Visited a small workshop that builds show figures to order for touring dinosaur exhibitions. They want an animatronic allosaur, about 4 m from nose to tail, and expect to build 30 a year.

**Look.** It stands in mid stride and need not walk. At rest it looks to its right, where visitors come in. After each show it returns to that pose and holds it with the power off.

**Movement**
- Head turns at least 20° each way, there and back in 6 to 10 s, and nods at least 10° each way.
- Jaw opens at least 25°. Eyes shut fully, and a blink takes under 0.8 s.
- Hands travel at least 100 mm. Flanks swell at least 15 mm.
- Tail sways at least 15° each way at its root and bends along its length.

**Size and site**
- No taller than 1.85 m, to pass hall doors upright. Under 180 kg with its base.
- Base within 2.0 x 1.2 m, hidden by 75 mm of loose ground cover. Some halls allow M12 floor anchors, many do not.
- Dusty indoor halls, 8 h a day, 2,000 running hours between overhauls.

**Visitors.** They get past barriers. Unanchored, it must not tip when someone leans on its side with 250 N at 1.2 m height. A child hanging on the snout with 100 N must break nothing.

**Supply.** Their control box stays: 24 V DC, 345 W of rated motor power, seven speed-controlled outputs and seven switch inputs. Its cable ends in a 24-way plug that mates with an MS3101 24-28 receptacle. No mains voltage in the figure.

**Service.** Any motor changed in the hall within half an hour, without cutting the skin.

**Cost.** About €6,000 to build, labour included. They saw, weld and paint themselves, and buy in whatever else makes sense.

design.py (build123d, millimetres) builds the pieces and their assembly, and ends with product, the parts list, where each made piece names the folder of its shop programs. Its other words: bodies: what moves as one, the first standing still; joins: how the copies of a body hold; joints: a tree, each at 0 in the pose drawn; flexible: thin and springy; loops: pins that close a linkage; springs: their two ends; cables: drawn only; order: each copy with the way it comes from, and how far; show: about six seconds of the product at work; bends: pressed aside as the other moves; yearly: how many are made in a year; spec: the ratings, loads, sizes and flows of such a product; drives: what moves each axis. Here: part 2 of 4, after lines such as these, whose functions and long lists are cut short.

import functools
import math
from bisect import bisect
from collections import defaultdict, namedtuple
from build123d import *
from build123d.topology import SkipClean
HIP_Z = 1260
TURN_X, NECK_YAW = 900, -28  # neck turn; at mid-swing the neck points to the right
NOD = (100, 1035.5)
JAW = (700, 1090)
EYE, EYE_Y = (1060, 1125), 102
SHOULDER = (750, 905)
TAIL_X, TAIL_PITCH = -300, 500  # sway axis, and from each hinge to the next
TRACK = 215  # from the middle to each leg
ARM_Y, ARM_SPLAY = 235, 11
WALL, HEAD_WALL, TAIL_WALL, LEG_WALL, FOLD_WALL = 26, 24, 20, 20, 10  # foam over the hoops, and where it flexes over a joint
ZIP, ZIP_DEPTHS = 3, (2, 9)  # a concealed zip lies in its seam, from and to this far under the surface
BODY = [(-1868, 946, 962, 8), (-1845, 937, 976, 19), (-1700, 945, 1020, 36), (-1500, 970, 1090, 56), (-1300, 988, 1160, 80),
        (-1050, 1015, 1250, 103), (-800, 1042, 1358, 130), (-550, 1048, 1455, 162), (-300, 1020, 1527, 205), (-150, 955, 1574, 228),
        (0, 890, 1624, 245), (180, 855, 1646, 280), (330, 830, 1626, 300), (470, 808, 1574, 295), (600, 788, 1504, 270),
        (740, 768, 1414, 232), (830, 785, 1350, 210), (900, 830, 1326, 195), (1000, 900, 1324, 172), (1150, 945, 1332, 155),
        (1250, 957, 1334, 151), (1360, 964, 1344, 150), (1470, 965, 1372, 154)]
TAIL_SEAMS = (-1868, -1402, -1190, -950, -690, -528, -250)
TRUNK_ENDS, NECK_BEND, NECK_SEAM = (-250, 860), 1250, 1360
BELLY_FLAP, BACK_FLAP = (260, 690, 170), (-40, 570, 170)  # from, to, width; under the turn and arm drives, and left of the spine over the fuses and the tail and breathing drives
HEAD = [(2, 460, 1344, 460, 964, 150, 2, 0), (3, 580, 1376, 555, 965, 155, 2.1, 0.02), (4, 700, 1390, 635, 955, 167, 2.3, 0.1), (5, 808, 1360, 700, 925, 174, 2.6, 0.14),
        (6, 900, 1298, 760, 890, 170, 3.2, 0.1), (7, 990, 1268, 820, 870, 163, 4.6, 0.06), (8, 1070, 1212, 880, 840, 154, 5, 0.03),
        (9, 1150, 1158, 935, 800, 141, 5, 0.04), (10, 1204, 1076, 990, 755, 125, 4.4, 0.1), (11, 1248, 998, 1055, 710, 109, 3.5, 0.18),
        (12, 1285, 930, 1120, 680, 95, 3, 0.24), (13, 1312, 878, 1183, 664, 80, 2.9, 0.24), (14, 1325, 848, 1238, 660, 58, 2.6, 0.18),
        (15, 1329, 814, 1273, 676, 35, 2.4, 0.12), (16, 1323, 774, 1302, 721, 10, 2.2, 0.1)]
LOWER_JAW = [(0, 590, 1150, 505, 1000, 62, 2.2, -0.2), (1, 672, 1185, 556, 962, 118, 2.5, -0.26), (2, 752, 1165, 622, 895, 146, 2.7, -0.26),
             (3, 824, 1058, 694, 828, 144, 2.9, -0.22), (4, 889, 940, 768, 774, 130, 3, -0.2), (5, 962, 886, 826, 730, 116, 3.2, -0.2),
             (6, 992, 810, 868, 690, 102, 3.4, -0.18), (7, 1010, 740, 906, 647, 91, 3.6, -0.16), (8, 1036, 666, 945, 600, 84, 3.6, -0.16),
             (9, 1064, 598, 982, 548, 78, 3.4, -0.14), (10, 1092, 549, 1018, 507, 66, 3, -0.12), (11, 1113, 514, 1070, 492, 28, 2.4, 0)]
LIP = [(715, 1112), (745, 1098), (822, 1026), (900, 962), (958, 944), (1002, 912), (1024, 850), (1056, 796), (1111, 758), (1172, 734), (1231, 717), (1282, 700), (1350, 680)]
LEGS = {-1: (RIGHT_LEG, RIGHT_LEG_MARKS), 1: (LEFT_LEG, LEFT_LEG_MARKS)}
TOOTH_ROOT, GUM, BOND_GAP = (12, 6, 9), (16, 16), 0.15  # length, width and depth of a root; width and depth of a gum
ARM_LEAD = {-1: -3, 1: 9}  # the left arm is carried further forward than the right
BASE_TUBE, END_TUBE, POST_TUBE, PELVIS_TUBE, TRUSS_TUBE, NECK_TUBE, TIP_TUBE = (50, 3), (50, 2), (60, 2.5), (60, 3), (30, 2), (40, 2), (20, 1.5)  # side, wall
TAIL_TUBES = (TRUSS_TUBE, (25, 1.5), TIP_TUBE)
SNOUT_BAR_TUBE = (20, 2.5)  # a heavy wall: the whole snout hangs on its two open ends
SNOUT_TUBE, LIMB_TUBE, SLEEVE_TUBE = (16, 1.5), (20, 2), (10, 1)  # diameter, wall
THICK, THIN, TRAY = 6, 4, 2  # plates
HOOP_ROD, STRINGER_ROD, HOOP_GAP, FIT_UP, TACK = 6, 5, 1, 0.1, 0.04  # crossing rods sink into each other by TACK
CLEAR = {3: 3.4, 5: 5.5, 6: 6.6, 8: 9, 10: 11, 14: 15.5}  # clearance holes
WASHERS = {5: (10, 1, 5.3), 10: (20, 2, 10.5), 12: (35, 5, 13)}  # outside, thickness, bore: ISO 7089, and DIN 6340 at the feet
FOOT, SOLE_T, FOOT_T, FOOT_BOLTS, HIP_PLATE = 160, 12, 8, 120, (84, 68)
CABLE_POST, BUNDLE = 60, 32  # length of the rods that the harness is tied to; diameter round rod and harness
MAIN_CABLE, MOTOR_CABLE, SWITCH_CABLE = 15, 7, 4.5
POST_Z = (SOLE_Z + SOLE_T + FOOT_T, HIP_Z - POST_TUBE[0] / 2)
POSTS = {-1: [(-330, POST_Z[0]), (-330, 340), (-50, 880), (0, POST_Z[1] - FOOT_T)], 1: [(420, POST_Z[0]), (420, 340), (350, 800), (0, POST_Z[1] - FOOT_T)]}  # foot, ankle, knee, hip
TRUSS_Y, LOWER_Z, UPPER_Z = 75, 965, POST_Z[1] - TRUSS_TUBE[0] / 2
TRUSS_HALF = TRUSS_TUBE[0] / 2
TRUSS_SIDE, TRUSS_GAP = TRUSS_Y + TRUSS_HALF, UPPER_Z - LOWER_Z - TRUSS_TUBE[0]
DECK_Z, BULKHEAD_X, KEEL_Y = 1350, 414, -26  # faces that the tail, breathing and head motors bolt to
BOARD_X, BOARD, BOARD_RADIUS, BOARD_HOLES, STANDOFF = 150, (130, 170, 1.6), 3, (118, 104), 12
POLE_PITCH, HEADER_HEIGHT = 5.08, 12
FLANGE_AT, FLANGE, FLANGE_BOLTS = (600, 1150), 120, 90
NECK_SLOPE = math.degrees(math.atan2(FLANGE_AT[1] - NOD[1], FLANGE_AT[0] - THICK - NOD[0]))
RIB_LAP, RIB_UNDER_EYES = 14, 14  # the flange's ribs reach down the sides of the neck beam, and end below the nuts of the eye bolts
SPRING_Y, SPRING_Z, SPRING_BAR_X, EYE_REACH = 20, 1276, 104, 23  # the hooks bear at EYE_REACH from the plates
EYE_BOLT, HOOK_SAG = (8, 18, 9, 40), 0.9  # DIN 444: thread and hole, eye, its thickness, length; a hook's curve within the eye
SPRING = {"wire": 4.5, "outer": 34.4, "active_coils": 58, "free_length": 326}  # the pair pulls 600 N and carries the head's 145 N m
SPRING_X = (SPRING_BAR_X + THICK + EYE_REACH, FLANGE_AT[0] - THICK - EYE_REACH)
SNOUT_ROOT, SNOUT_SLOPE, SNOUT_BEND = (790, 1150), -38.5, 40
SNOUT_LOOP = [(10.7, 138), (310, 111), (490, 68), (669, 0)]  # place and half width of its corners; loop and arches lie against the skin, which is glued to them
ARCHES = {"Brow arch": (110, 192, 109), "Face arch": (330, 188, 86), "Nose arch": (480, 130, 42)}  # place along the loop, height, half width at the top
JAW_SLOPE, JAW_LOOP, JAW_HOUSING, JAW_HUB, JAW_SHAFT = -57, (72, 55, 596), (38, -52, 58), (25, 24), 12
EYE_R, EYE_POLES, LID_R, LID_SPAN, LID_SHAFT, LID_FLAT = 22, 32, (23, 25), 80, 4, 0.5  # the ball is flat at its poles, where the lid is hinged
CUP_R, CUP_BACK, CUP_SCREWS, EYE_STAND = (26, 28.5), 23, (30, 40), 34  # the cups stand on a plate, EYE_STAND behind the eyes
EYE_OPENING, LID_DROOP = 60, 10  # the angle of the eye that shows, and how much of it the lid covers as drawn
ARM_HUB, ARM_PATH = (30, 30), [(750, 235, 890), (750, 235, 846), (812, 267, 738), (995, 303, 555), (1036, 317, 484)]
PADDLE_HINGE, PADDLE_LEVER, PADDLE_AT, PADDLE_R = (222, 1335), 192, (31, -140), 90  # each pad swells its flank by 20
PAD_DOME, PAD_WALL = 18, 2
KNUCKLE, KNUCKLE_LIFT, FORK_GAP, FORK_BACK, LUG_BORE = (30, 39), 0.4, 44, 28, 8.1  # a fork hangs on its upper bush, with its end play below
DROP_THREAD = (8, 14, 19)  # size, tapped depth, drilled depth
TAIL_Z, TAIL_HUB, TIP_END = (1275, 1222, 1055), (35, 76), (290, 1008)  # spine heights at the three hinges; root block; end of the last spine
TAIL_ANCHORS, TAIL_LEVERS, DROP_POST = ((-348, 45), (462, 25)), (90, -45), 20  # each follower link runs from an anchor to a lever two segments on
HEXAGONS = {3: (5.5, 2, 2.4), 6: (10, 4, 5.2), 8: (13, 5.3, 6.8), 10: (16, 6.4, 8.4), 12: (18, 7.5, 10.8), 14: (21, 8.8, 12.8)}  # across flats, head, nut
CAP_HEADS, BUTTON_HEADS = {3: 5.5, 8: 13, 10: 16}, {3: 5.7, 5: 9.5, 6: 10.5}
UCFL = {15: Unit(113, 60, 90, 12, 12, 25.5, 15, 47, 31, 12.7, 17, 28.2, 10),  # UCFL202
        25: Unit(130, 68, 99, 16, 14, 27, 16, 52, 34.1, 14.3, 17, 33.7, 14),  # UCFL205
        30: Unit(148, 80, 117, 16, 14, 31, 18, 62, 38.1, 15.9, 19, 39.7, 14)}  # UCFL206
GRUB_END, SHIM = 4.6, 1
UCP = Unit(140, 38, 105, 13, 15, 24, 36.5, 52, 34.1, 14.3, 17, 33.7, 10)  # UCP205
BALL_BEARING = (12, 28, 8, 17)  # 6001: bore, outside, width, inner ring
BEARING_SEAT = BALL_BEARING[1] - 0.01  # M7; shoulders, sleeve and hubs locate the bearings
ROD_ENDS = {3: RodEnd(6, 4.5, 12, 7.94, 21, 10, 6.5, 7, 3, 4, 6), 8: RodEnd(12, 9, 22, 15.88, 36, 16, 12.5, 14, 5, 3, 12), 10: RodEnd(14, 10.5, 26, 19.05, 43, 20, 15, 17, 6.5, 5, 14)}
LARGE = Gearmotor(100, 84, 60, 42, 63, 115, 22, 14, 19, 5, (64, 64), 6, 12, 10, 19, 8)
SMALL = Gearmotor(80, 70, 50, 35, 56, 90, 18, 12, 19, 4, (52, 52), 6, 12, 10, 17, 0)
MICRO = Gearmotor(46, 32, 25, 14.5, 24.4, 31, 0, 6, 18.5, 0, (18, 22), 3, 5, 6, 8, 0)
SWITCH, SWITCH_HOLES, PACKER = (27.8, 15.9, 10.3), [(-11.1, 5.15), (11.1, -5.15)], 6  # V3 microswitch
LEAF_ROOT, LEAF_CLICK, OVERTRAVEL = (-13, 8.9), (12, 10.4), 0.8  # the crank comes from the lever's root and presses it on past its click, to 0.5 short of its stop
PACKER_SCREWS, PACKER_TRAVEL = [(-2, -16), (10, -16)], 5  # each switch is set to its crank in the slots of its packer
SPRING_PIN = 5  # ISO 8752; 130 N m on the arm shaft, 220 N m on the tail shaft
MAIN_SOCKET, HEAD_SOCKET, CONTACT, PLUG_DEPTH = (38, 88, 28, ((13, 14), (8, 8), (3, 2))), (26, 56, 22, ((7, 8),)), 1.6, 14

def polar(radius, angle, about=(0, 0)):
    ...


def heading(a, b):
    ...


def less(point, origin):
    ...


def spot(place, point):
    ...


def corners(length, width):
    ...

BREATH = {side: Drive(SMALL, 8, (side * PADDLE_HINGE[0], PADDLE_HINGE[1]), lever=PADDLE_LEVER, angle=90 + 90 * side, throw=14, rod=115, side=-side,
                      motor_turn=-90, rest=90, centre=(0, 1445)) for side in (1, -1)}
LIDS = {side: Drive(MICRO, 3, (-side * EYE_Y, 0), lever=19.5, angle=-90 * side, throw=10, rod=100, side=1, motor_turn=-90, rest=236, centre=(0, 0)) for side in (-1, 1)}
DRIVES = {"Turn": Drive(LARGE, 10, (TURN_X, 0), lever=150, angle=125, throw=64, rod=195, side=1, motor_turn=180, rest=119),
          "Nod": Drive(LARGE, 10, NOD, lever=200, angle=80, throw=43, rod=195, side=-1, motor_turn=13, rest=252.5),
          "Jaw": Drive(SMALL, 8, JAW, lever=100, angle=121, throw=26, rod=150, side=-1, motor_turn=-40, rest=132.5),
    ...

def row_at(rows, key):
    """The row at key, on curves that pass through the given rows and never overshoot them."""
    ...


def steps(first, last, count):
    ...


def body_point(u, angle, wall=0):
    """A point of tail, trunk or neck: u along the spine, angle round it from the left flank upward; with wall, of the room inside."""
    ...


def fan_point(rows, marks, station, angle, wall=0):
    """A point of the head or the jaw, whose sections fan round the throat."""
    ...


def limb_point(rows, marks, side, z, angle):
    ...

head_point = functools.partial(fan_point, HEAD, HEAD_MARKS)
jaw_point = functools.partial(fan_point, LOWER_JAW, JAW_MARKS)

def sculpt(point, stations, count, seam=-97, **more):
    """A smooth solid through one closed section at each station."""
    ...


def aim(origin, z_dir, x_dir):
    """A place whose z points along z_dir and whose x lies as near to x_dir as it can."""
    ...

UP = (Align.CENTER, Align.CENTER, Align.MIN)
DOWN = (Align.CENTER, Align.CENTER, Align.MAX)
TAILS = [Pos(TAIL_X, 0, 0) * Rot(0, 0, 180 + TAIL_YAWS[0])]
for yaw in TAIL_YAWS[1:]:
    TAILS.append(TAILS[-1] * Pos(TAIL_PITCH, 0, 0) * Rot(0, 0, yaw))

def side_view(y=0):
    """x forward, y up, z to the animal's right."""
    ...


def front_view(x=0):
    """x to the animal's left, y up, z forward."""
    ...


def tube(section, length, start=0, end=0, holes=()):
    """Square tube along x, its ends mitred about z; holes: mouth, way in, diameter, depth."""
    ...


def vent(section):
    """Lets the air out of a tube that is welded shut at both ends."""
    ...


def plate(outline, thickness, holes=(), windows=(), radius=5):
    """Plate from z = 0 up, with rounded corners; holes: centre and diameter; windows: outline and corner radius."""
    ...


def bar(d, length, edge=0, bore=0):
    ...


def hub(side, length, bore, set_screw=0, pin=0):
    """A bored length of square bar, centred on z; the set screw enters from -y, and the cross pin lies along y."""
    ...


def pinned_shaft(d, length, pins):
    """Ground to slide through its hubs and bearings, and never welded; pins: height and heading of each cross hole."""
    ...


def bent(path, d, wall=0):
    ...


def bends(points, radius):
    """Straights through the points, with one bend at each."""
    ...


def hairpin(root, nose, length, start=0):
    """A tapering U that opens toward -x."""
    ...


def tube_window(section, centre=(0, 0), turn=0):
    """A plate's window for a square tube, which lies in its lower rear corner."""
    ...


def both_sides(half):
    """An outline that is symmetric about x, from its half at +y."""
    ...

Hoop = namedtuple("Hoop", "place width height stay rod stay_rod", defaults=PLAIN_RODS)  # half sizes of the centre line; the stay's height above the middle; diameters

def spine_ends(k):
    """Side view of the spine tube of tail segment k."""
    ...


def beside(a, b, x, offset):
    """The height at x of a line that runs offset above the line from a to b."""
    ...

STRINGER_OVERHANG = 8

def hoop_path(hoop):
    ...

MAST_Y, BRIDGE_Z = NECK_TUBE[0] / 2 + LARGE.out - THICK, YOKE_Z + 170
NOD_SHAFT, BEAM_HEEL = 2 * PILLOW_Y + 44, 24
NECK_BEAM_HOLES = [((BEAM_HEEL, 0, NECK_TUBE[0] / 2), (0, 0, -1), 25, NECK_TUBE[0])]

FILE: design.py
def make_yoke_bridge():
    """Ties the masts back to the shaft, so that the head's moment does not bend the yoke plate."""
    return plate(both_sides([(125, MAST_Y), (60, MAST_Y), (-25, 24)]), THICK, [((0, 0), 30.2), ((72, 0), 36)], radius=10)


def make_spring_bar():
    return plate(corners(2 * MAST_Y, 28), THICK, [((side * SPRING_Y, 0), CLEAR[8]) for side in (-1, 1)], radius=1)


def make_nod_shaft():
    return bar(25, NOD_SHAFT, 1)


def make_neck_beam():
    length = BEAM_HEEL + math.dist(NOD, (FLANGE_AT[0] - THICK, FLANGE_AT[1]))
    return tube(NECK_TUBE, length, 0, NECK_SLOPE, NECK_BEAM_HOLES)


def make_nod_motor_plate():
    drive = DRIVES["Nod"]
    foot = [(x, beside(NOD, polar(1, NECK_SLOPE, NOD), drive.centre[0] + x, -4) - drive.centre[1]) for x in (-46, 90)]
    return plate([*foot, (84, 26), (36, 54), (-52, 38)], THIN, drive.holes(drive.centre))


def make_neck_flange():
    half, top = FLANGE / 2, SPRING_Z - FLANGE_AT[1]
    outline = [(-half, -half), (half, -half), (half, half), (SPRING_Y + 14, top + 15), (-SPRING_Y - 14, top + 15), (-half, half)]
    eyes = [((side * SPRING_Y, top), CLEAR[8]) for side in (-1, 1)]
    return plate(outline, THICK, [*[(p, CLEAR[10]) for p in corners(FLANGE_BOLTS, FLANGE_BOLTS)], *eyes], radius=10)


def make_flange_rib():
    """One of two that brace the neck flange against the pull of the springs, and lead it into the side walls of the beam."""
    toe, heel = [(x, beside((0, 0), polar(1, NECK_SLOPE), x, NECK_TUBE[0] / 2 - RIB_LAP)) for x in (-55, 0)]
    top = SPRING_Z - FLANGE_AT[1] - RIB_UNDER_EYES
    return plate([toe, heel, (0, top), (-8, top), (toe[0], toe[1] + 8)], THIN, radius=2)


def make_balance_spring():
    return bar(SPRING["outer"], SPRING_X[1] - SPRING_X[0], bore=SPRING["outer"] - 2 * SPRING["wire"])


# ---------------------------------------------------------------- skull, jaw and eyes
SNOUT = Pos(SNOUT_ROOT[0], 0, SNOUT_ROOT[1]) * Rot(0, -SNOUT_SLOPE, 0)
SNOUT_BAR, SKULL_BEAM_Y = 2 * SNOUT_LOOP[0][1] + SNOUT_TUBE[0] + 2, KEEL_Y + NECK_TUBE[0] / 2
LID_FACE = Pos(EYE[0], 0, EYE[1]) * Rot(0, -SNOUT_SLOPE, 0) * aim((-EYE_STAND, 0, 0), (-1, 0, 0), (0, -1, 0))  # across the snout, facing back
LID_SHAFT_LENGTH, JAW_WASHER = CUP_R[1] + EYE_STAND + MICRO.out - 1, 2
LID_FLATS = ((0, CUP_R[1] + LID_R[1]), (LID_SHAFT_LENGTH - 8, LID_SHAFT_LENGTH))  # from and to; for the lid, and for the lever's set screw


def make_skull_flange():
    return plate(corners(FLANGE, FLANGE), THICK, [*[(p, 10) for p in corners(FLANGE_BOLTS, FLANGE_BOLTS)], ((SKULL_BEAM_Y, 0), 30)], radius=10)


def make_skull_beam():
    """Lies along the keel from the flange to the snout bar, and takes a sideways push on snout or jaw."""
    length = SNOUT_ROOT[0] - FLANGE_AT[0] - THICK - SNOUT_BAR_TUBE[0] / 2 / math.cos(math.radians(SNOUT_SLOPE))
    return tube(NECK_TUBE, length, 0, -SNOUT_SLOPE)


def make_jaw_cheek():
    """The jaw housing's second support, on the left of the skull beam."""
    top = FLANGE_AT[1] + 10 - JAW[1]
    return plate([(-28, -28), (28, -28), (38, top), (-38, top)], THIN, [((0, 0), JAW_HOUSING[0] + 0.2)], radius=12)


def make_skull_keel():
    """The skull's backbone: it carries the jaw's bearings and motor, the snout and the eye plate."""
    back = FLANGE_AT[0] + THICK
    front = [spot(side_view().inverse() * LID_FACE, (0, height, THIN)) for height in (-60, -22)]
    outline = [(back, 1125), (680, 1060), (726, 1060), (790, 1120), (900, 1135), *front, (960, 1176), (840, 1195), (828, 1262), (780, 1300), (734, 1314), (716, 1290), (732, 1240), (725, 1190), (back, 1175)]
    holes = [((0, 0), JAW_HOUSING[0] + 0.2), *DRIVES["Jaw"].holes(JAW)]
    return plate([less(p, JAW) for p in outline], THIN, holes, [tube_window(SNOUT_BAR_TUBE, less(SNOUT_ROOT, JAW), SNOUT_SLOPE)], 4)


def make_snout_bar():
    return tube(SNOUT_BAR_TUBE, SNOUT_BAR)


def snout_path():
    return bends([*SNOUT_LOOP, *[(x, -y) for x, y in SNOUT_LOOP[-2::-1]]], SNOUT_BEND)


def make_snout_loop():
    return bent(snout_path(), *SNOUT_TUBE)


def arch_path(name):
    along, height, top = ARCHES[name]
    k = bisect([place for place, _ in SNOUT_LOOP], along)
    on_loop = (beside(SNOUT_LOOP[k - 1], SNOUT_LOOP[k], along, 0), 0)
    half, foot = polar(SNOUT_TUBE[0] / 2 + FIT_UP, heading(on_loop, (top, height)), on_loop)
    return bends([(0, half, foot), (0, top, height), (0, -top, height), (0, -half, foot)], 36)


def make_arch(name):
    return bent(arch_path(name), HOOP_ROD)


def ridge_path():
    lift = (HOOP_ROD + STRINGER_ROD) / 2 + 0.4
    tops = [(along, 0, height + lift) for along, height, _ in ARCHES.values()]
    return bends([(tops[0][0] - STRINGER_OVERHANG, 0, tops[0][2] - 0.25), tops[1], (tops[2][0] + 2.3, 0, tops[2][2]), snout_path() @ 0.5 + Vector(-3, 0, SNOUT_TUBE[0] / 2)], 2 * STRINGER_ROD)


def make_snout_ridge():
    return bent(ridge_path(), STRINGER_ROD)


def make_jaw_housing():
    d, right, left = JAW_HOUSING
    _, outside, width, _ = BALL_BEARING
    with BuildPart() as part:
        Cylinder(d / 2, left - right, align=UP)
        with Locations((0, 0, width / 2), (0, 0, left - right - width / 2)):
            Cylinder(BEARING_SEAT / 2, width, mode=Mode.SUBTRACT)  # seats for 6001 bearings
        chamfer([edge for k in (0, -1) for edge in part.edges().filter_by(GeomType.CIRCLE).group_by(Axis.Z)[k]], 0.5)
        Cylinder(outside / 2 - 2, left - right, align=UP, mode=Mode.SUBTRACT)
    return part.part


def make_jaw_shaft():
    """It slides through hubs and bearings, so that the jaw comes off."""
    return bar(JAW_SHAFT - 0.02, 2 * JAW_LOOP[0] + JAW_HUB[1], 0.5)


def make_jaw_washer():
    return bar(BALL_BEARING[3] - 1, JAW_WASHER, bore=JAW_SHAFT + 0.2)


def make_jaw_sleeve():
    """Stands between the inner rings of the jaw's bearings."""
    (d, wall), (_, right, left) = SNOUT_TUBE, JAW_HOUSING
    return bar(d, left - right - 2 * BALL_BEARING[2], 0.3, d - 2 * wall)


def make_jaw_hub():
    return hub(*JAW_HUB, JAW_SHAFT, set_screw=5)


def jaw_path():
    return hairpin(*JAW_LOOP, start=JAW_HUB[0] / 2 + 0.3)


def make_jaw_loop():
    return bent(jaw_path(), *LIMB_TUBE)


def lever(length, bore, bolt):
    root, tip = bore / 2 + 11, 1.5 * bolt
    return plate(both_sides([(length + tip, tip), (0, root + 2), (-root, root)]), THICK, [((0, 0), bore + 0.2), ((length, 0), bolt)], radius=10)


def make_jaw_lever():
    return lever(DRIVES["Jaw"].lever, JAW_SHAFT + 0.3, 8)


def make_eye_plate():
    half = [(36, -62), (36, -20), (EYE_Y + 8, -8), (EYE_Y + 8, 8), (20, 17)]
    holes = [((side * (EYE_Y - inset), 0), CLEAR[3] if inset else 2 * LID_SHAFT) for side in (-1, 1) for inset in (0, *CUP_SCREWS)]
    return plate([*half, *[(-u, v) for u, v in reversed(half)]], THIN, [*holes, *DRIVES["Lid"].holes((0, 0))], radius=6)


def make_eye():
    """Eye, cup and lid look along x; the lid's hinge is z, which lies along the snout. The eye's flange closes the back of the cup."""
    with BuildPart() as part:
        Sphere(EYE_R)
        Box(3 * EYE_R, 3 * EYE_R, EYE_POLES, mode=Mode.INTERSECT)
        with Locations(Plane.YZ.offset(-CUP_BACK)):
            add(bar(2 * (CUP_R[0] - FIT_UP), THIN, 0.5))
        Cylinder(LID_SHAFT / 2 + 0.3, 2 * EYE_R, mode=Mode.SUBTRACT)
    return part.part


def dome(radius, length):
    """Half a ball toward +x, on a cylinder."""
    with BuildPart() as part:
        with BuildSketch():
            with BuildLine():
                TangentArc((0, radius), (radius, 0), tangent=(1, 0))
                Polyline((radius, 0), (-length, 0), (-length, radius), (0, radius))
            make_face()
        revolve(axis=Axis.X)
    return part.part


def make_eye_cup():
    """A rigid socket: the skin is glued round it, and the lid runs free inside it."""
    with BuildPart() as part:
        add(dome(CUP_R[1], CUP_BACK))
        with Locations((7, 0, EYE_STAND)):
            for length, height in ((CUP_BACK + 7, 12), (CUP_SCREWS[1] + 12, THIN)):
                Box(length, 14, height, align=(Align.MAX, Align.CENTER, Align.MAX))
        add(dome(CUP_R[0], CUP_BACK), mode=Mode.SUBTRACT)
        with BuildSketch(Plane.YZ):
            Ellipse(polar(LID_R[1], EYE_OPENING / 2)[1], EYE_R - 2)
        extrude(amount=2 * EYE_R, mode=Mode.SUBTRACT)
        Cylinder(LID_SHAFT / 2 + FIT_UP, 2 * EYE_STAND, mode=Mode.SUBTRACT)
        with Locations((0, 0, EYE_STAND)):
            Cylinder(LID_SHAFT + FIT_UP, 2.5, align=DOWN, mode=Mode.SUBTRACT)  # the end of the bush is its pilot
            with Locations(*[(-inset, 0) for inset in CUP_SCREWS]):
                Cylinder(CLEAR[3] / 2, THIN, align=DOWN, mode=Mode.SUBTRACT)
    return part.part


def lid_turn(side):
    """The heading of a lid's middle on the eye plate."""
    return 90 + side * (90 - (EYE_OPENING + LID_SPAN) / 2 + LID_DROOP)


def make_eyelid(side):
    """A shell that comes down over the eye; the flat in its bore clocks it to its lever."""
    with BuildPart() as room:
        Sphere(LID_R[0], rotation=(0, 0, 180))
        Box(3 * EYE_R, 3 * EYE_R, EYE_POLES + 0.6, mode=Mode.INTERSECT)
    with BuildPart() as part:
        with BuildSketch():
            Polygon((0, 0), polar(2 * EYE_R, -LID_SPAN / 2), polar(2 * EYE_R, LID_SPAN / 2), align=None)
            Circle(LID_SHAFT + 1)
        extrude(amount=2 * EYE_R, both=True)
        Sphere(LID_R[1], rotation=(0, 0, 180), mode=Mode.INTERSECT)
        add(room.part, mode=Mode.SUBTRACT)
        with BuildSketch(Plane.XY.rotated((0, 0, LIDS[side].angle - lid_turn(side)))):
            Circle(LID_SHAFT / 2 + 0.05)
            with Locations((0, LID_FLAT - LID_SHAFT - 0.05)):
                Rectangle(LID_SHAFT, LID_SHAFT, mode=Mode.SUBTRACT)
        extrude(amount=2 * EYE_R, both=True, mode=Mode.SUBTRACT)
    return part.part


def make_lid_shaft():
    with BuildPart() as part:
        add(bar(LID_SHAFT - 0.04, LID_SHAFT_LENGTH, 0.3))
        for start, end in LID_FLATS:
            with Locations((0, LID_FLAT - LID_SHAFT, start)):
                Box(LID_SHAFT, LID_SHAFT, end - start, align=UP, mode=Mode.SUBTRACT)
    return part.part


def make_lid_lever():
    return crank(DRIVES["Lid"].lever, 3, MICRO._replace(shaft=LID_SHAFT))


# ---------------------------------------------------------------- arms, paddles and tail
ARM_SHAFT, LEVER_HUB_Y = 2 * ARM_Y + ARM_HUB[1], -TRUSS_SIDE - SMALL.out - ARM_HUB[1] / 2
ARM_PINS = [(ARM_SHAFT / 2 - y, turn) for y, turn in ((ARM_Y, ARM_LEAD[1]), (LEVER_HUB_Y, 0), (-ARM_Y, ARM_LEAD[-1]))]
TAIL_SEATS = (UPPER_Z - TRUSS_HALF - THICK, DECK_Z)
TAIL_SHAFT_Z, TAIL_HUB_Z = (TAIL_SEATS[0] - 38, TAIL_SEATS[1] + 38), DECK_Z - LARGE.out - TAIL_HUB[1] / 2
TAIL_PINS = [(TAIL_HUB_Z - TAIL_SHAFT_Z[0], 90)]
DECK_UNIT_TURN = -60  # keeps the upper tail bearing's nuts clear of the lever
PADDLE_BORE = 14
PADDLE_BUSH, PADDLE_COLLAR = (18, PADDLE_BORE + 0.05, 15.8), SMALL.out - THICK - THIN - FIT_UP  # the bush is 0.05 tight in the rocker


def make_arm_shaft():
    return pinned_shaft(15, ARM_SHAFT, ARM_PINS)


def make_arm_lever():
    return lever(DRIVES["Arm"].lever, 15, 8)


def make_arm_hub():
    return hub(*ARM_HUB, 15, pin=SPRING_PIN)


def arm_path(side):
    return bends([(x - SHOULDER[0], side * (y - ARM_Y), z - SHOULDER[1]) for x, y, z in ARM_PATH], 3 * LIMB_TUBE[0])


def make_arm_tube(side):
    return bent(arm_path(side), *LIMB_TUBE)


def make_paddle_rocker():
    """Drawn for the left flank, breathed out."""
    pin, (y, z) = polar(PADDLE_LEVER, BREATH[1].angle), PADDLE_AT
    edge, reach = y - HOOP_ROD / 2, PADDLE_R + 6
    outline = [(pin[0] - 11, pin[1] + 10), (pin[0] - 11, pin[1] - 10), (-2, -17), (edge - 16, z), (edge - 10, z - reach), (edge, z - reach), (edge, z + reach), (10, 14)]
    return plate(outline, THICK, [((0, 0), PADDLE_BORE), (pin, 8)], radius=4)


def paddle_path():
    return hoop_path(Hoop(None, PADDLE_R, PADDLE_R, 0))


def make_paddle_loop():
    return bent(paddle_path(), HOOP_ROD)


def make_paddle_pad():
    """A smooth dome on the paddle's loop, which spreads its push over the flank."""
    rim, seat = PADDLE_R + 5, PADDLE_R - 5
    with BuildPart() as part:
        with BuildSketch(Plane.XZ):
            with BuildLine():
                outside = TangentArc((0, PAD_DOME), (rim - 3, 5), tangent=(1, 0))
                inside = TangentArc((0, PAD_DOME - PAD_WALL), (seat, 5), tangent=(1, 0))
                TangentArc(outside @ 1, (rim, 0), tangent=outside % 1)
                Polyline((rim, 0), (seat, 0), inside @ 1)
                Line(inside @ 0, outside @ 0)
            make_face()
            with Locations((PADDLE_R, 0)):
                Circle(HOOP_ROD / 2 + FIT_UP, mode=Mode.SUBTRACT)
        revolve(axis=Axis.Z)
    return part.part


def make_paddle_bush():
    collar, seat, length = PADDLE_BUSH
    with BuildPart() as part:
        Cylinder(seat / 2, length, align=UP)
        chamfer(part.edges().sort_by(Axis.Z)[-1], 0.5)
        Cylinder(collar / 2, PADDLE_COLLAR, align=UP)
        Cylinder(4.05, length, align=UP, mode=Mode.SUBTRACT)
    return part.part


def make_tail_shaft():
    return pinned_shaft(25, TAIL_SHAFT_Z[1] - TAIL_SHAFT_Z[0], TAIL_PINS)


def make_tail_hub():
    return hub(*TAIL_HUB, 25, pin=SPRING_PIN)


def make_tail_lever():
    return lever(DRIVES["Tail"].lever, 25, 10)


def make_tail_spine(k):
    a, b = spine_ends(k)
    return tube(TAIL_TUBES[k], math.dist(a, b), heading(a, b), heading(a, b) if k < 2 else 0, vent(TAIL_TUBES[k]))


def make_knuckle():
    return hub(*KNUCKLE, 12)


def lug(pin, lever_length=0):
    """One cheek of a tail fork; one of the two is the follower's lever."""
    back = FORK_BACK + THICK + 5
    if not lever_length:
        return plate(both_sides([(back, 17), (-14, 14)]), THICK, [((0, 0), pin)])
    outline = [(back, -17), (back, 17), (12, abs(lever_length) + 12), (-12, abs(lever_length) + 12), (-14, -14)]
    return plate([(x, y * math.copysign(1, lever_length)) for x, y in outline], THICK, [((0, 0), pin), ((0, lever_length), 8)])


def make_upper_lug(k):
    return lug(LUG_BORE, TAIL_LEVERS[1] if k == 2 else 0)


def make_lower_lug(k):
    return lug(6, TAIL_LEVERS[0] if k == 1 else 0)


def make_fork_back():
    return plate(corners(34, FORK_GAP), THICK, radius=1)


LINK_Z = (TAIL_SEATS[0], TAIL_Z[2] + FORK_GAP / 2 + THICK)  # faces that the follower links bolt to


def make_drop_post():
    length = TAIL_Z[1] + 12 - LINK_Z[1] - 2 * ROD_ENDS[8].spacer - ROD_ENDS[8].width
    with BuildPart() as part:
        add(bar(DROP_POST, length, 0.5))
        Cylinder(DROP_THREAD[0] / 2, DROP_THREAD[1], align=UP, mode=Mode.SUBTRACT)
        Cylinder(3.4, DROP_THREAD[2], align=UP, mode=Mode.SUBTRACT)
    return part.part


def make_link_sleeve(length):
    """Keeps a long follower link from buckling."""
    return bar(SLEEVE_TUBE[0], length, bore=SLEEVE_TUBE[0] - 2 * SLEEVE_TUBE[1])


# ---------------------------------------------------------------- cranks
def crank(throw, bolt, motor):
    """Held by a set screw and a key, or on the smallest shafts by the set screw alone; its nose is the cam for the rest switch."""
    nose = ROD_ENDS[bolt].head / 2
    flank = math.degrees(math.acos((motor.hub_r - nose) / throw))
    with BuildPart() as part:
        with BuildSketch():
            with BuildLine():
                heel = ThreePointArc(polar(motor.hub_r, flank), (-motor.hub_r, 0), polar(motor.hub_r, -flank))
                toe = ThreePointArc(polar(nose, -flank, (throw, 0)), (throw + nose, 0), polar(nose, flank, (throw, 0)))
                Line(heel @ 1, toe @ 0)
                Line(toe @ 1, heel @ 0)
            make_face()
            with Locations((throw, 0)):
                Circle(bolt / 2, mode=Mode.SUBTRACT)
        extrude(amount=motor.crank_t)
        if motor.boss:
            Cylinder(motor.shaft, motor.boss, align=DOWN)  # keeps the key's flank under 100 MPa
        Cylinder(motor.shaft / 2, 2 * motor.out, mode=Mode.SUBTRACT)
        if motor.key:
            Box(keyway(motor), motor.key, 2 * motor.out, align=(Align.MAX, Align.CENTER, Align.CENTER), mode=Mode.SUBTRACT)  # DIN 6885
        with Locations(Pos(0, 0, motor.crank_t / 2) * Rot(90, 0, 0)):
            Cylinder(motor.crank_t / 4, 2 * motor.hub_r, align=UP, mode=Mode.SUBTRACT)
    return part.part


def keyway(motor):
    return motor.shaft / 2 + motor.key / 2 - 0.2


def make_crank(name):
    drive = DRIVES[name]
    return crank(drive.throw, drive.bolt, drive.motor)


def make_spacer(bolt, long=False):
    """Keeps a rod end clear of its lever; a long one lifts it over a second rod end."""
    end = ROD_ENDS[bolt]
    return bar(end.spacer_d, 2 * end.spacer + end.width if long else end.spacer, bore=bolt + 0.2)


# ---------------------------------------------------------------- bought parts
def hexagon(flats, height, bore=0, shank=(0, 0)):
    with BuildPart() as part:
        with BuildSketch():
            RegularPolygon(flats / 2, 6, major_radius=False)
        extrude(amount=height)
        if bore:
            Cylinder(bore / 2, height, align=UP, mode=Mode.SUBTRACT)
        else:
            Cylinder(shank[0] / 2, shank[1], align=DOWN)
    return part.part


def make_bolt(d, length):
    return hexagon(*HEXAGONS[d][:2], shank=(d, length))


def make_nut(d, thin=False):
    return hexagon(HEXAGONS[d][0], d / 2 if thin else HEXAGONS[d][2], d)


def socket_screw(lengths, key):
    """Diameters, each from z to z, with a hexagon socket in the top."""
    with BuildPart() as part:
        for d, low, high in lengths:
            with Locations((0, 0, low)):
                Cylinder(d / 2, high - low, align=UP)
        chamfer(part.edges().sort_by(Axis.Z)[-1], key / 6)
        with BuildSketch(Plane.XY.offset(high)):
            RegularPolygon(key / 2, 6, major_radius=False)
        extrude(amount=-0.55 * (high - low), mode=Mode.SUBTRACT)
    return part.part


def make_cap_screw(d, length):
    return socket_screw([(d, -length, 0), (CAP_HEADS[d], 0, d)], 0.8 * d)


def make_button_screw(d, length):
    return socket_screw([(d, -length, 0), (BUTTON_HEADS[d], 0, 0.55 * d)], 2 * d / 3)


def make_set_screw(d, length):
    return socket_screw([(d, -length, 0)], d / 2)


def make_shoulder_screw(length):
    return socket_screw([(6, -11, 0), (7.96, 0, length), (13, length, length + 5.5)], 4)


def make_washer(d):
    outside, thickness, bore = WASHERS[d]
    return bar(outside, thickness, bore=bore)


def make_spring_pin(length):
    with BuildPart() as part:
        Cylinder(SPRING_PIN / 2, length, align=DOWN)
        chamfer(part.edges().filter_by(GeomType.CIRCLE), 1, 0.5)
        Cylinder(SPRING_PIN / 2 - 1, length, align=DOWN, mode=Mode.SUBTRACT)
        Box(0.6, SPRING_PIN, length, align=(Align.CENTER, Align.MAX, Align.MAX), mode=Mode.SUBTRACT)
    return part.part


def make_shim():
    return bar(16, SHIM, bore=10.1)


def make_bush(bore, length):
    with BuildPart() as part:
        Cylinder(bore / 2 + 2.02, length - 2, align=DOWN)  # s7, tight in a reamed hole
        Cylinder(bore / 2 + 4, 2, align=UP)
        Cylinder(bore / 2 + 0.01, 2 * length, mode=Mode.SUBTRACT)
    return part.part


def make_eye_bolt():
    d, eye, thickness, length = EYE_BOLT
    with BuildPart() as part:
        Cylinder(d / 2, length, align=DOWN)
        with Locations(Rot(90, 0, 0)):
            Cylinder(eye / 2, thickness)
            Cylinder(d / 2, thickness, mode=Mode.SUBTRACT)
    return part.part


def make_flange_housing(shaft):
    unit = UCFL[shaft]
    ear = (unit.length - unit.bolts) / 2
    flank = math.degrees(math.acos((unit.width / 2 - ear) / (unit.bolts / 2)))
    with BuildPart() as part:
        with BuildSketch():
            Circle(unit.width / 2)
            with PolarLocations(0, 2):
                Polygon(both_sides([polar(ear, flank, (unit.bolts / 2, 0)), polar(unit.width / 2, flank)]), align=None)
            with GridLocations(unit.bolts, 0, 2, 1):
                Circle(ear)
                Circle(unit.hole / 2, mode=Mode.SUBTRACT)
        extrude(amount=unit.flange)
        with Locations((0, 0, unit.flange)):
            Cone(unit.width / 2 - 2, 0.46 * unit.width, unit.hub - unit.flange, align=UP)
        with Locations(Pos(0, 0, (unit.flange + unit.hub) / 2 + 1) * Rot(90, 0, 0)):
            Cylinder(3, unit.width / 2 + 6, align=UP)  # grease nipple
        with Locations((0, 0, unit.middle - unit.outer), (0, 0, unit.middle + unit.outer)):
            Cylinder(unit.seat / 2 - 2, unit.outer, mode=Mode.SUBTRACT)  # down to the seals
        Cylinder(unit.rim / 2 + 0.05, 3 * unit.hub, mode=Mode.SUBTRACT)
    return part.part


def make_inner_ring(shaft):
    """Of a flanged unit or a pillow block, about the middle of its balls."""
    unit = UCFL[shaft]
    with BuildPart() as part:
        with Locations((0, 0, -unit.short)):
            add(bar(unit.rim, unit.ring, 0.6, shaft))
        with Locations(Pos(0, 0, unit.ring - unit.short - GRUB_END) * Rot(90, 0, 0)):
            Cylinder(3, unit.rim, align=UP, mode=Mode.SUBTRACT)
    return part.part


def make_pillow_block():
    with BuildPart() as part:
        with BuildSketch():
            RectangleRounded(UCP.length, UCP.width, 11)
            with GridLocations(UCP.bolts, 0, 2, 1):
                SlotOverall(18, UCP.hole, mode=Mode.SUBTRACT)
        extrude(amount=UCP.flange)
        Box(69, UCP.hub, UCP.middle, align=UP)
        with Locations(Pos(0, 0, UCP.middle) * Rot(90, 0, 0)):
            Cylinder(34.5, UCP.hub)
            Cylinder(UCP.rim / 2 + 0.05, UCP.width, mode=Mode.SUBTRACT)
            with Locations((0, 0, -UCP.hub / 2), (0, 0, UCP.hub / 2)):
                Cylinder(UCP.seat / 2 - 5, UCP.hub - UCP.outer, mode=Mode.SUBTRACT)  # down to the seals
        with Locations((0, 0, UCP.middle + 33)):
            Cylinder(3, 8, align=UP)  # grease nipple
    return part.part


def make_bearing_ring(inner):
    bore, outside, width, race = BALL_BEARING
    return bar(race, width, bore=bore) if inner else bar(outside, width, 0.3, race + 0.1)


def make_rod_end(bolt):
    """The ball's bore is z, the shank points along x."""
    end = ROD_ENDS[bolt]
    with BuildPart() as part:
        Cylinder(end.head / 2, end.eye)
        with Locations(Plane.YZ.offset(end.reach)):
            Cylinder(end.neck / 2, end.reach - (end.ball + end.head) / 4, align=DOWN)
        with BuildSketch(Plane.YZ.offset(end.reach)):
            RegularPolygon(end.flats / 2, 6, major_radius=False)
        extrude(amount=-end.collar)
        with Locations(Plane.YZ.offset(end.reach)):
            Cylinder(bolt / 2, end.tapped, align=DOWN, mode=Mode.SUBTRACT)
        Sphere(end.ball / 2 + 0.03, mode=Mode.SUBTRACT)
    return part.part


def make_rod_ball(bolt):
    end = ROD_ENDS[bolt]
    with BuildPart() as part:
        Sphere(end.ball / 2)
        Box(2 * end.ball, 2 * end.ball, end.width, mode=Mode.INTERSECT)
        Cylinder(bolt / 2, end.ball, mode=Mode.SUBTRACT)
    return part.part


def make_gearmotor(motor):
    """The mounting face is z = 0 and the motor lies toward -x."""
    worm = Pos(motor.end - motor.length, motor.offset, -motor.can / 2 - 0.5) * Rot(0, 90, 0)
    with BuildPart() as part:
        with BuildSketch():
            with Locations((motor.end - motor.length / 2, 0)):
                RectangleRounded(motor.length, motor.width, motor.screw + 1)
        extrude(amount=-(motor.deep + 3 if motor.offset else motor.height))
        if motor.offset:
            Cylinder(motor.end - 3, motor.height, align=DOWN)  # wheel housing
            with Locations(worm):
                Cylinder(motor.can / 2 - 13, motor.length - 14, align=UP)  # worm housing
                Cylinder(motor.can / 2 - 2, 12, align=UP)
        with Locations(worm):
            Cylinder(motor.can / 2, motor.can_length, align=DOWN)
            Cylinder(motor.can / 5, motor.can_length + 3, align=DOWN)  # rear bearing
        Cylinder(motor.shaft / 2 + 0.05, motor.height - 5, align=DOWN, mode=Mode.SUBTRACT)
        with Locations(*corners(*motor.holes)):
            Cylinder(motor.screw / 2, motor.deep, align=DOWN, mode=Mode.SUBTRACT)
    return part.part


def make_motor_shaft(motor):
    with BuildPart() as part:
        with Locations((0, 0, 5.1 - motor.height)):
            add(bar(motor.shaft, motor.out + motor.height - 5.1, 0.4))
        if motor.key:
            with Locations((0, 0, motor.out - 0.5)):
                Box(keyway(motor) - 0.3, motor.key, motor.crank_t + (motor.boss or 2), align=(Align.MAX, Align.CENTER, Align.MAX))
        else:
            with Locations((0, 0.5 - motor.shaft, motor.out)):
                Box(motor.shaft, motor.shaft, 11, align=DOWN, mode=Mode.SUBTRACT)  # flat
    return part.part


def make_rest_switch():
    length, width, height = SWITCH
    with BuildPart() as part:
        add(plate(corners(length, width), height, [(p, 3.1) for p in SWITCH_HOLES], radius=1))
        with Locations(Pos(length / 2 + 4, 4.5, height / 2), Pos(length / 2 + 4, -1.5, height / 2), Pos(-9, -width / 2 - 4, height / 2) * Rot(0, 0, 90)):
            Box(8, 0.5, 4.8)  # terminals
    return part.part


def make_switch_leaf():
    (x, y), tip = LEAF_ROOT, (14.3, beside(LEAF_ROOT, LEAF_CLICK, 14.3, 0))
    with BuildPart() as part:
        with BuildSketch(Plane.XY.offset(SWITCH[2] / 2)):
            Polygon((x, SWITCH[1] / 2), (x + 0.5, SWITCH[1] / 2), (x + 0.5, y - 0.4), less(tip, (0, 0.5)), tip, LEAF_ROOT, align=None)
        extrude(amount=2.2, both=True)
    return part.part


def cable_socket(d, length, clamp, rings):
    """The half of a circular connector that has the pins and the key; its cable leaves toward -z. rings: radius and count."""
    with BuildPart() as part:
        Cylinder(d / 2, 0.75 * length, align=DOWN)
        Cylinder(clamp / 2, length, align=DOWN)
        chamfer(part.edges().filter_by(GeomType.CIRCLE).group_by(SortBy.RADIUS)[-1], 0.8)
        with Locations((0, 0, -PLUG_DEPTH)):
            Cylinder(d / 2 - 2, PLUG_DEPTH, align=UP, mode=Mode.SUBTRACT)
            with Locations((d / 2 - 2, 0)):
                Box(2, 2.5, PLUG_DEPTH, align=UP)
            for radius, count in rings:
                with PolarLocations(radius, count):
                    Cylinder(CONTACT / 2, PLUG_DEPTH / 2, align=UP)
    return part.part


def make_main_socket():
    return cable_socket(*MAIN_SOCKET)


def make_head_socket():
    return cable_socket(*HEAD_SOCKET)


def make_head_plug():
    d, length, clamp, _ = HEAD_SOCKET
    with BuildPart() as part:
        add(bar(d, 0.75 * length, 0.8))
        Cylinder(clamp / 2, length, align=UP)
        Cylinder(d / 2 - 2, PLUG_DEPTH, align=DOWN)
        add(make_head_socket(), mode=Mode.SUBTRACT)
    return part.part


def make_tube_plug():
    side, wall = BASE_TUBE
    with BuildPart() as part:
        for inset, z, height in [(0, 0, 5), (wall + 1.2, -17, 17), *[(wall, -3.7 * k, 0.9) for k in range(1, 5)]]:  # head, sleeve, ribs
            with BuildSketch(Plane.XY.offset(z)):
                RectangleRounded(side - 2 * inset, side - 2 * inset, 2 * wall - inset)
            extrude(amount=height)
        fillet(part.faces().sort_by(Axis.Z)[-1].edges(), 2)
        Box(side - 4 * wall, side - 4 * wall, 17, align=DOWN, mode=Mode.SUBTRACT)
    return part.part


def make_cable_tie():
    with BuildPart() as part:
        Cylinder(BUNDLE / 2 + 1.3, 4.8)
        with Locations((0, BUNDLE / 2 + 3)):
            Box(8, 5.6, 7.9)
        Cylinder(BUNDLE / 2, 8, mode=Mode.SUBTRACT)
    return part.part


def make_leg_tie():
    """Round a leg post and the main cable, which lies on its +x face."""
    side, wall = POST_TUBE
    with BuildPart() as part:
        with BuildSketch() as loop:
            Polygon((-side / 2, -side / 2), (side / 2, -side / 2), (side / 2 + MAIN_CABLE + 2.5, 0), (side / 2, side / 2), (-side / 2, side / 2), align=None)
            fillet(loop.vertices(), 2 * wall)
            inside = loop.sketch_local
            offset(amount=1.8)
            with Locations((-side / 2 - 4, 0)):
                Rectangle(8, 12)
            add(inside, mode=Mode.SUBTRACT)
        extrude(amount=3.8, both=True)
    return part.part


def make_terminal_board():
    return plate(corners(*BOARD[:2]), BOARD[2], [(p, 3.2) for p in corners(*BOARD_HOLES)], radius=BOARD_RADIUS)


def make_header(poles):
    """An upright 5.08 mm header; a rib between each two poles keys its plug."""
    with BuildPart() as part:
        Box(8.6, poles * POLE_PITCH + 2, HEADER_HEIGHT, align=UP)
        with Locations((0, 0, 4)):
            Box(6.8, poles * POLE_PITCH + 0.2, HEADER_HEIGHT, align=UP, mode=Mode.SUBTRACT)
        with Locations((3.2, 0, 0)), GridLocations(0, POLE_PITCH, 1, poles - 1):
            Box(1.4, 1, HEADER_HEIGHT, align=UP)
    return part.part


def make_plug(poles):
    """The wires enter from +x."""
    with BuildPart() as part:
        with Locations((0, 0, 4)):
            Box(6.8, poles * POLE_PITCH, HEADER_HEIGHT, align=UP)
        with Locations((3.2, 0, 0)), GridLocations(0, POLE_PITCH, 1, poles - 1):
            Box(1.6, 1.2, HEADER_HEIGHT, align=UP, mode=Mode.SUBTRACT)
        with Locations((0, 0, HEADER_HEIGHT)):
            Box(12.5, poles * POLE_PITCH, 14, align=UP)
        with Locations((0, 0, HEADER_HEIGHT + 14)), GridLocations(0, POLE_PITCH, 1, poles):
            Cylinder(1.9, 3, align=DOWN, mode=Mode.SUBTRACT)
    return part.part


def make_switch_packer():
    """Lifts the switch's lever to the crank; its edge slants back where the crank passes."""
    x, y = SWITCH[0] / 2 + 2, SWITCH[1] / 2 + 2
    back = PACKER_SCREWS[0][1] - 9
    slots = [([spot(Pos(*screw), p) for p in corners(CLEAR[5], CLEAR[5] + PACKER_TRAVEL)], 2.5) for screw in PACKER_SCREWS]
    return plate([(-x, -y), (-9, back), (x + 1, back), (x, 0), (-x, y + 2)], PACKER, [(p, 3) for p in SWITCH_HOLES], slots, 2)


def make_standoff():
    return hexagon(5.5, STANDOFF, 3)


def make_studding(d, length):
    with BuildPart() as part:
        Cylinder(d / 2, length, align=DOWN)
    return part.part


# ---------------------------------------------------------------- foam sections
# body: the sculpted solid; rooms: what its mould's core takes out of it; recesses: what the cavity takes out; slides: what a loose core takes out.
Foam = namedtuple("Foam", "body rooms recesses slides", defaults=((), (), ()))
FAR = 3000
JAW_SEAM, JAW_SCARF, JAW_WALL, LINING = 3, 272, 23, 10
PALATE = [(60, 141), (150, 141), (310, 119), (490, 82), (617, 52)]  # place along the snout, half width
PALATE_ZIP = both_sides([(80, 4), (440, 4)])  # it opens to the drives of jaw and eyelids
JAW_OPENING = [(1350, 500), (400, 500), (616, 975)]  # with the lip, what is cut from the head for the lower jaw
GULLET, GULLET_DRAFT = (132, 2.5, -0.24), 4  # half width, fullness and narrowing of the room in the throat; its taper from station to station
JAW_ROOT = aim((LOWER_JAW[JAW_SEAM][3], 0, LOWER_JAW[JAW_SEAM][4]), Vector(jaw_point(JAW_SEAM, 90)) - Vector(jaw_point(JAW_SEAM, -90)), (1, 0, 0))


def moulded(foam):
    with SkipClean(), BuildPart() as part:
        add(foam.body)
        for cut in (*foam.rooms, *foam.recesses, *foam.slides):
            add(cut, mode=Mode.SUBTRACT)
    return part.part.solids().sort_by(SortBy.VOLUME)[-1]


def prism(outline, plane, depth):
    with BuildPart() as part:
        with BuildSketch(plane):
            Polygon(outline, align=None)
        extrude(amount=depth, dir=plane.z_dir)
    return part.part


def across(outline, y0, y1):
    """A side view, drawn out from y0 to y1."""
    return prism(outline, Plane.XZ.offset(-max(y0, y1)), abs(y1 - y0))


def beyond(side, y=0):
    """All that lies on the far side of y."""
    return across(corners(2 * FAR, 2 * FAR), y, -side * FAR)


def band(points, half):
    """The outline of a strip along a bent line."""
    ways = [heading(a, b) for a, b in zip(points, points[1:])]
    turns = list(zip(points, ways[:1] + ways, ways + ways[-1:]))
    return [polar(side * half / math.cos(math.radians(b - a) / 2), (a + b) / 2 + 90, p) for side in (-1, 1) for p, a, b in turns[::-side]]


def handed(shape, side):
    return shape if side > 0 else shape.mirror(Plane.XZ)


def seen_from(frame, point):
    inverse = frame.inverse()
    return lambda *at, **more: (inverse * Pos(point(*at, **more))).position

@functools.cache
def trunk_form():
    first, last = TRUNK_ENDS
    return sculpt(body_point, steps(first, last, 54), 112), sculpt(body_point, steps(first - 4, last + 4, 14), 16, wall=WALL)


@functools.cache
def flank_form(first, last, stations, count):
    """What a limb lies against."""
    return sculpt(body_point, steps(first, last, stations), count)


def belly_outline(inset=0):
    first, last, width = BELLY_FLAP
    return across([(first + inset, 600), (last - inset, 600), (last - inset, 1000), (first + inset, 1000)], inset - width / 2, width / 2 - inset)


def back_outline(inset=0):
    first, last, width = BACK_FLAP
    return across([(first + inset, 1350), (last - inset, 1350), (last - inset, 1800), (first + inset, 1800)], inset, width - inset)


def trunk_foam(side):
    outer, room = (handed(form, side) for form in trunk_form())
    post = across(band([*POSTS[side][1:], (0, HIP_Z + 32)], POST_TUBE[0] / 2 + MAIN_CABLE + 3), side * (TRACK - POST_TUBE[0] / 2 - 2), side * FAR)
    shoulder = Solid.make_cylinder(14, FAR, Plane((SHOULDER[0], 0, SHOULDER[1]), z_dir=(0, side, 0)))
    return Foam(outer, [beyond(side), room, belly_outline(), *[back_outline()] * (side > 0)], [post, shoulder])


def make_trunk_skin(side):
    return moulded(trunk_foam(side))


def belly_foam():
    first, last, width = BELLY_FLAP
    outer = sculpt(body_point, steps(first + ZIP, last - ZIP, 10), 48)
    return Foam(outer, [beyond(1, ZIP - width / 2), beyond(-1, width / 2 - ZIP), across([(0, 1000), (FAR, 1000), (FAR, FAR), (0, FAR)], -FAR, FAR), trunk_form()[1]])


def make_belly_flap():
    return moulded(belly_foam())


def back_foam():
    first, last, width = BACK_FLAP
    outer = sculpt(body_point, steps(first + ZIP, last - ZIP, 30), 112)
    return Foam(outer, [beyond(1, ZIP), beyond(-1, width - ZIP), across([(-FAR, 0), (FAR, 0), (FAR, 1350), (-FAR, 1350)], -FAR, FAR), trunk_form()[1]])


def make_back_flap():
    return moulded(back_foam())


def zip_layer(first, last):
    """The layer of the skin that the zips lie in: its outside, and the room within it."""
    return [sculpt(body_point, steps(first - over, last + over, 12), 24, wall=depth) for over, depth in zip((0, ZIP), ZIP_DEPTHS)]


def make_flap_zip(flap, outline):
    outside, room = zip_layer(flap[0] - 2 * ZIP, flap[1] + 2 * ZIP)
    return moulded(Foam((outside & outline()).solid(), [room, outline(ZIP)]))


def make_ring_zip(u):
    low, high, half = row_at(BODY, u)
    with BuildPart() as part:
        with BuildSketch():
            for depth, mode in zip(ZIP_DEPTHS, (Mode.ADD, Mode.SUBTRACT)):
                Ellipse(half - depth, (high - low) / 2 - depth, mode=mode)
        extrude(amount=ZIP)
    return part.part


NECK_ENDS, NECK_PULL = (TRUNK_ENDS[1] + ZIP, NECK_SEAM - ZIP), -20
NECK_ROOT = Pos(TURN_X, 0, NOD[1]) * Rot(0, 0, NECK_PULL)
NECK_PARTING = [polar(-FAR, -NECK_PULL), (0, 0), polar(FAR, NECK_YAW - NECK_PULL)]


def neck_seam():
    return prism(band(NECK_PARTING, ZIP / 2), Plane.XY.offset(-FAR / 2), FAR / 2)


def neck_foam(side):
    """One half of the sleeve that spans both neck joints; it is fast only to trunk and head, so that its whole length gives."""
    point, (first, last) = seen_from(NECK_ROOT, body_point), NECK_ENDS
    other_half = prism([*NECK_PARTING, (0, -side * FAR)], Plane.XY.offset(-FAR), 2 * FAR)
    return Foam(sculpt(point, steps(first, last, 34), 36), [other_half, neck_seam(), sculpt(point, steps(first - 2, last + 2, 34), 36, wall=FOLD_WALL)])


def make_neck_skin(side):
    return moulded(neck_foam(side))


def make_neck_zip():
    outside, room = (NECK_ROOT.inverse() * form for form in zip_layer(*NECK_ENDS))
    return moulded(Foam((outside & neck_seam()).solid(), [room]))


def scarf(hinge_place, radius, outside):
    """A fold meets the next section in a slanting seam that runs round their hinge: this is what lies inside it, or outside toward -x."""
    with BuildPart() as part:
        if outside:
            Box(FAR, FAR, 2 * FAR, align=(Align.MAX, Align.CENTER, Align.CENTER))
        Cylinder(radius, 2 * FAR, mode=Mode.SUBTRACT if outside else Mode.ADD)
    return hinge_place * part.part


def tail_scarf(k, frame, outside):
    return scarf(frame.inverse() * TAILS[k] * Rot(0, 0, 180), TAIL_X - k * TAIL_PITCH - TAIL_SEAMS[5 - 2 * k], outside)


def tail_foam(frame, first, last, wall, spigot=(), socket=()):
    point, tip = seen_from(frame, body_point), first == TAIL_SEAMS[0]
    room = steps(first + 240 if tip else first - 12, last + 12, 5)
    return Foam(sculpt(point, steps(first, last, 20 if tip else 6), 24), recesses=spigot, slides=[sculpt(point, room, 16, wall=wall), *socket])


def tail_skin_foam(k):
    return tail_foam(TAILS[k], TAIL_SEAMS[4 - 2 * k], TAIL_X - k * TAIL_PITCH - 40, TAIL_WALL, socket=[tail_scarf(k, TAILS[k], False)])


def make_tail_skin(k):
    return moulded(tail_skin_foam(k))


FOLD_FRAMES = [Rot(0, 0, 180), *TAILS[:2]]


def tail_fold_foam(k):
    return tail_foam(FOLD_FRAMES[k], TAIL_SEAMS[5 - 2 * k] - 6, TAIL_SEAMS[6 - 2 * k] - ZIP * (k == 0), FOLD_WALL, spigot=[tail_scarf(k, FOLD_FRAMES[k], True)])


def make_tail_fold(k):
    return moulded(tail_fold_foam(k))


def lip_prism(lift, closing):
    """The side view between the upper lip and the closing corners."""
    lip = [(x + lift / 2, row_at(LIP, x)[0] + lift) for x in steps(LIP[0][0], LIP[-1][0], 56)]
    with BuildPart() as part:
        with BuildSketch(Plane.XZ):
            with BuildLine():
                Spline(lip)
                Polyline(lip[-1], *closing, lip[0])
            make_face()
        extrude(amount=300, both=True)
    return part.part


@functools.cache
def head_form():
    return sculpt(head_point, steps(HEAD[0][0], HEAD[-1][0], 84), 96), sculpt(head_point, steps(HEAD[0][0] - 0.1, 13.5, 24), 32, wall=HEAD_WALL)


def head_foam(side):
    outer, room = (handed(form, side) for form in head_form())
    eye = LID_FACE * Pos(*LIDS[side].pivot, -EYE_STAND) * Rot(0, 0, 90 + 90 * side)
    levers = Rot(0, 9, 0) * front_view(-CUP_BACK) * plate([(-28, 18), (28, 18), (28, EYE_STAND + 44), (-28, EYE_STAND + 44)], CUP_BACK + 7, radius=12)
    return Foam(outer, [beyond(side), room, lip_prism(0, JAW_OPENING), eye * dome(CUP_R[1], 2 * CUP_BACK), eye * levers, GUM_FRAMES["Upper"] * gum_bed("Upper")])


@functools.cache
def make_head_skin(side):
    return moulded(head_foam(1)) if side > 0 else handed(make_head_skin(1), side)


def make_palate_zip():
    return plate(PALATE_ZIP, ZIP, radius=2)


def make_palate():
    """It lies under the snout loop, high enough for the lower teeth when the mouth is shut."""
    return plate(both_sides(PALATE), LINING, windows=[(PALATE_ZIP, 2)], radius=12)


def above_lip():
    return JAW_ROOT.inverse() * lip_prism(-0.5, [(1500, 700), (1500, 1500), (300, 1500), (300, LIP[0][1])])


def floor_foam():
    """The red lining inside the lower gum."""
    return Foam(gum_plan("Lower", -GUM[0] / 2), [gum_side("Lower", LINING / 2, 1)], [gum_side("Lower", -GUM[1], -1)])


def make_mouth_floor():
    return moulded(floor_foam())


@functools.cache
def jaw_form():
    point = seen_from(JAW_ROOT, jaw_point)
    return sculpt(point, steps(JAW_SEAM, 11, 36), 48), sculpt(point, steps(JAW_SEAM - 0.1, 10.2, 14), 24, wall=JAW_WALL)


def jaw_scarf(outside):
    return scarf(JAW_ROOT.inverse() * side_view() * Pos(*JAW) * Rot(0, 0, JAW_SLOPE + 180), JAW_SCARF, outside)


def jaw_foam(side):
    outer, room = (handed(form, side) for form in jaw_form())
    beds = gum_bed("Lower"), gum_bed("Lower", -GUM[0] / 2, GUM[1] + LINING)
    return Foam(outer, [above_lip(), jaw_scarf(False), beyond(side), room, *(JAW_ROOT.inverse() * GUM_FRAMES["Lower"] * bed for bed in beds)])


@functools.cache
def make_jaw_skin(side):
    return moulded(jaw_foam(1)) if side > 0 else handed(make_jaw_skin(1), side)


def throat_foam():
    point = seen_from(JAW_ROOT, jaw_point)
    neck = sculpt(seen_from(JAW_ROOT, head_point), steps(1.5, 5.5, 10), 24, wall=2).cut(JAW_ROOT.inverse() * lip_prism(3, JAW_OPENING))
    gullet = functools.partial(fan_point, [(*row[:5], GULLET[0] - GULLET_DRAFT * row[0], *GULLET[1:]) for row in (*LOWER_JAW[:5], LOWER_JAW[7])], [])
    return Foam(sculpt(point, steps(0, 4.7, 22), 48), recesses=[above_lip(), jaw_scarf(True)], slides=[sculpt(seen_from(JAW_ROOT, gullet), steps(-0.1, 4.8, 10), 24, wall=FOLD_WALL), neck])


def make_throat_flap():
    return moulded(throat_foam())


def inboard(rows, side, outer):
    """The limb's other half: the parting follows its widest line."""
    line = [(side * out, z + 2 * (k == len(rows) - 1) - 2 * (k == 0)) for k, (z, _, _, out, _) in enumerate(rows)]
    edge = -side * FAR if outer else side * FAR
    top = [(line[-1][0], FAR)] if outer else [(-edge, line[-1][1]), (-edge, FAR)]
    return prism([(line[0][0], -100), *line, *top, (edge, FAR), (edge, -100)], Plane.YZ.offset(-FAR), 2 * FAR)


def limb_form(rows, marks, side, outer, heights, count):
    return sculpt(functools.partial(limb_point, rows, marks, side), heights, count, seam=-97 if outer else 83)


def leg_foam(side, outer):
    (rows, marks), foot = LEGS[side], POSTS[side][0][0]
    hollow = [(z, back + LEG_WALL, front - LEG_WALL, out, half - LEG_WALL) for z, back, front, out, half in rows]
    form = limb_form(rows, marks, side, outer, steps(rows[0][0], rows[-1][0], 76), 36)
    room = limb_form(hollow, [], side, outer, steps(rows[0][0] - 10, 1400, 24), 12)
    plates = Pos(foot, side * TRACK, 0) * plate(corners(FOOT, FOOT), POST_Z[0] + 10, radius=20)
    hip = flank_form(-330, 620, 24, 36)
    return Foam(form, [inboard([rows[0], rows[-6], rows[-1 if outer else -4]], side, outer), room, *[hip] * outer, plates], [hip] * (not outer))


def make_outer_leg_skin(side):
    return moulded(leg_foam(side, True))


def make_inner_leg_skin(side):
    return moulded(leg_foam(side, False))
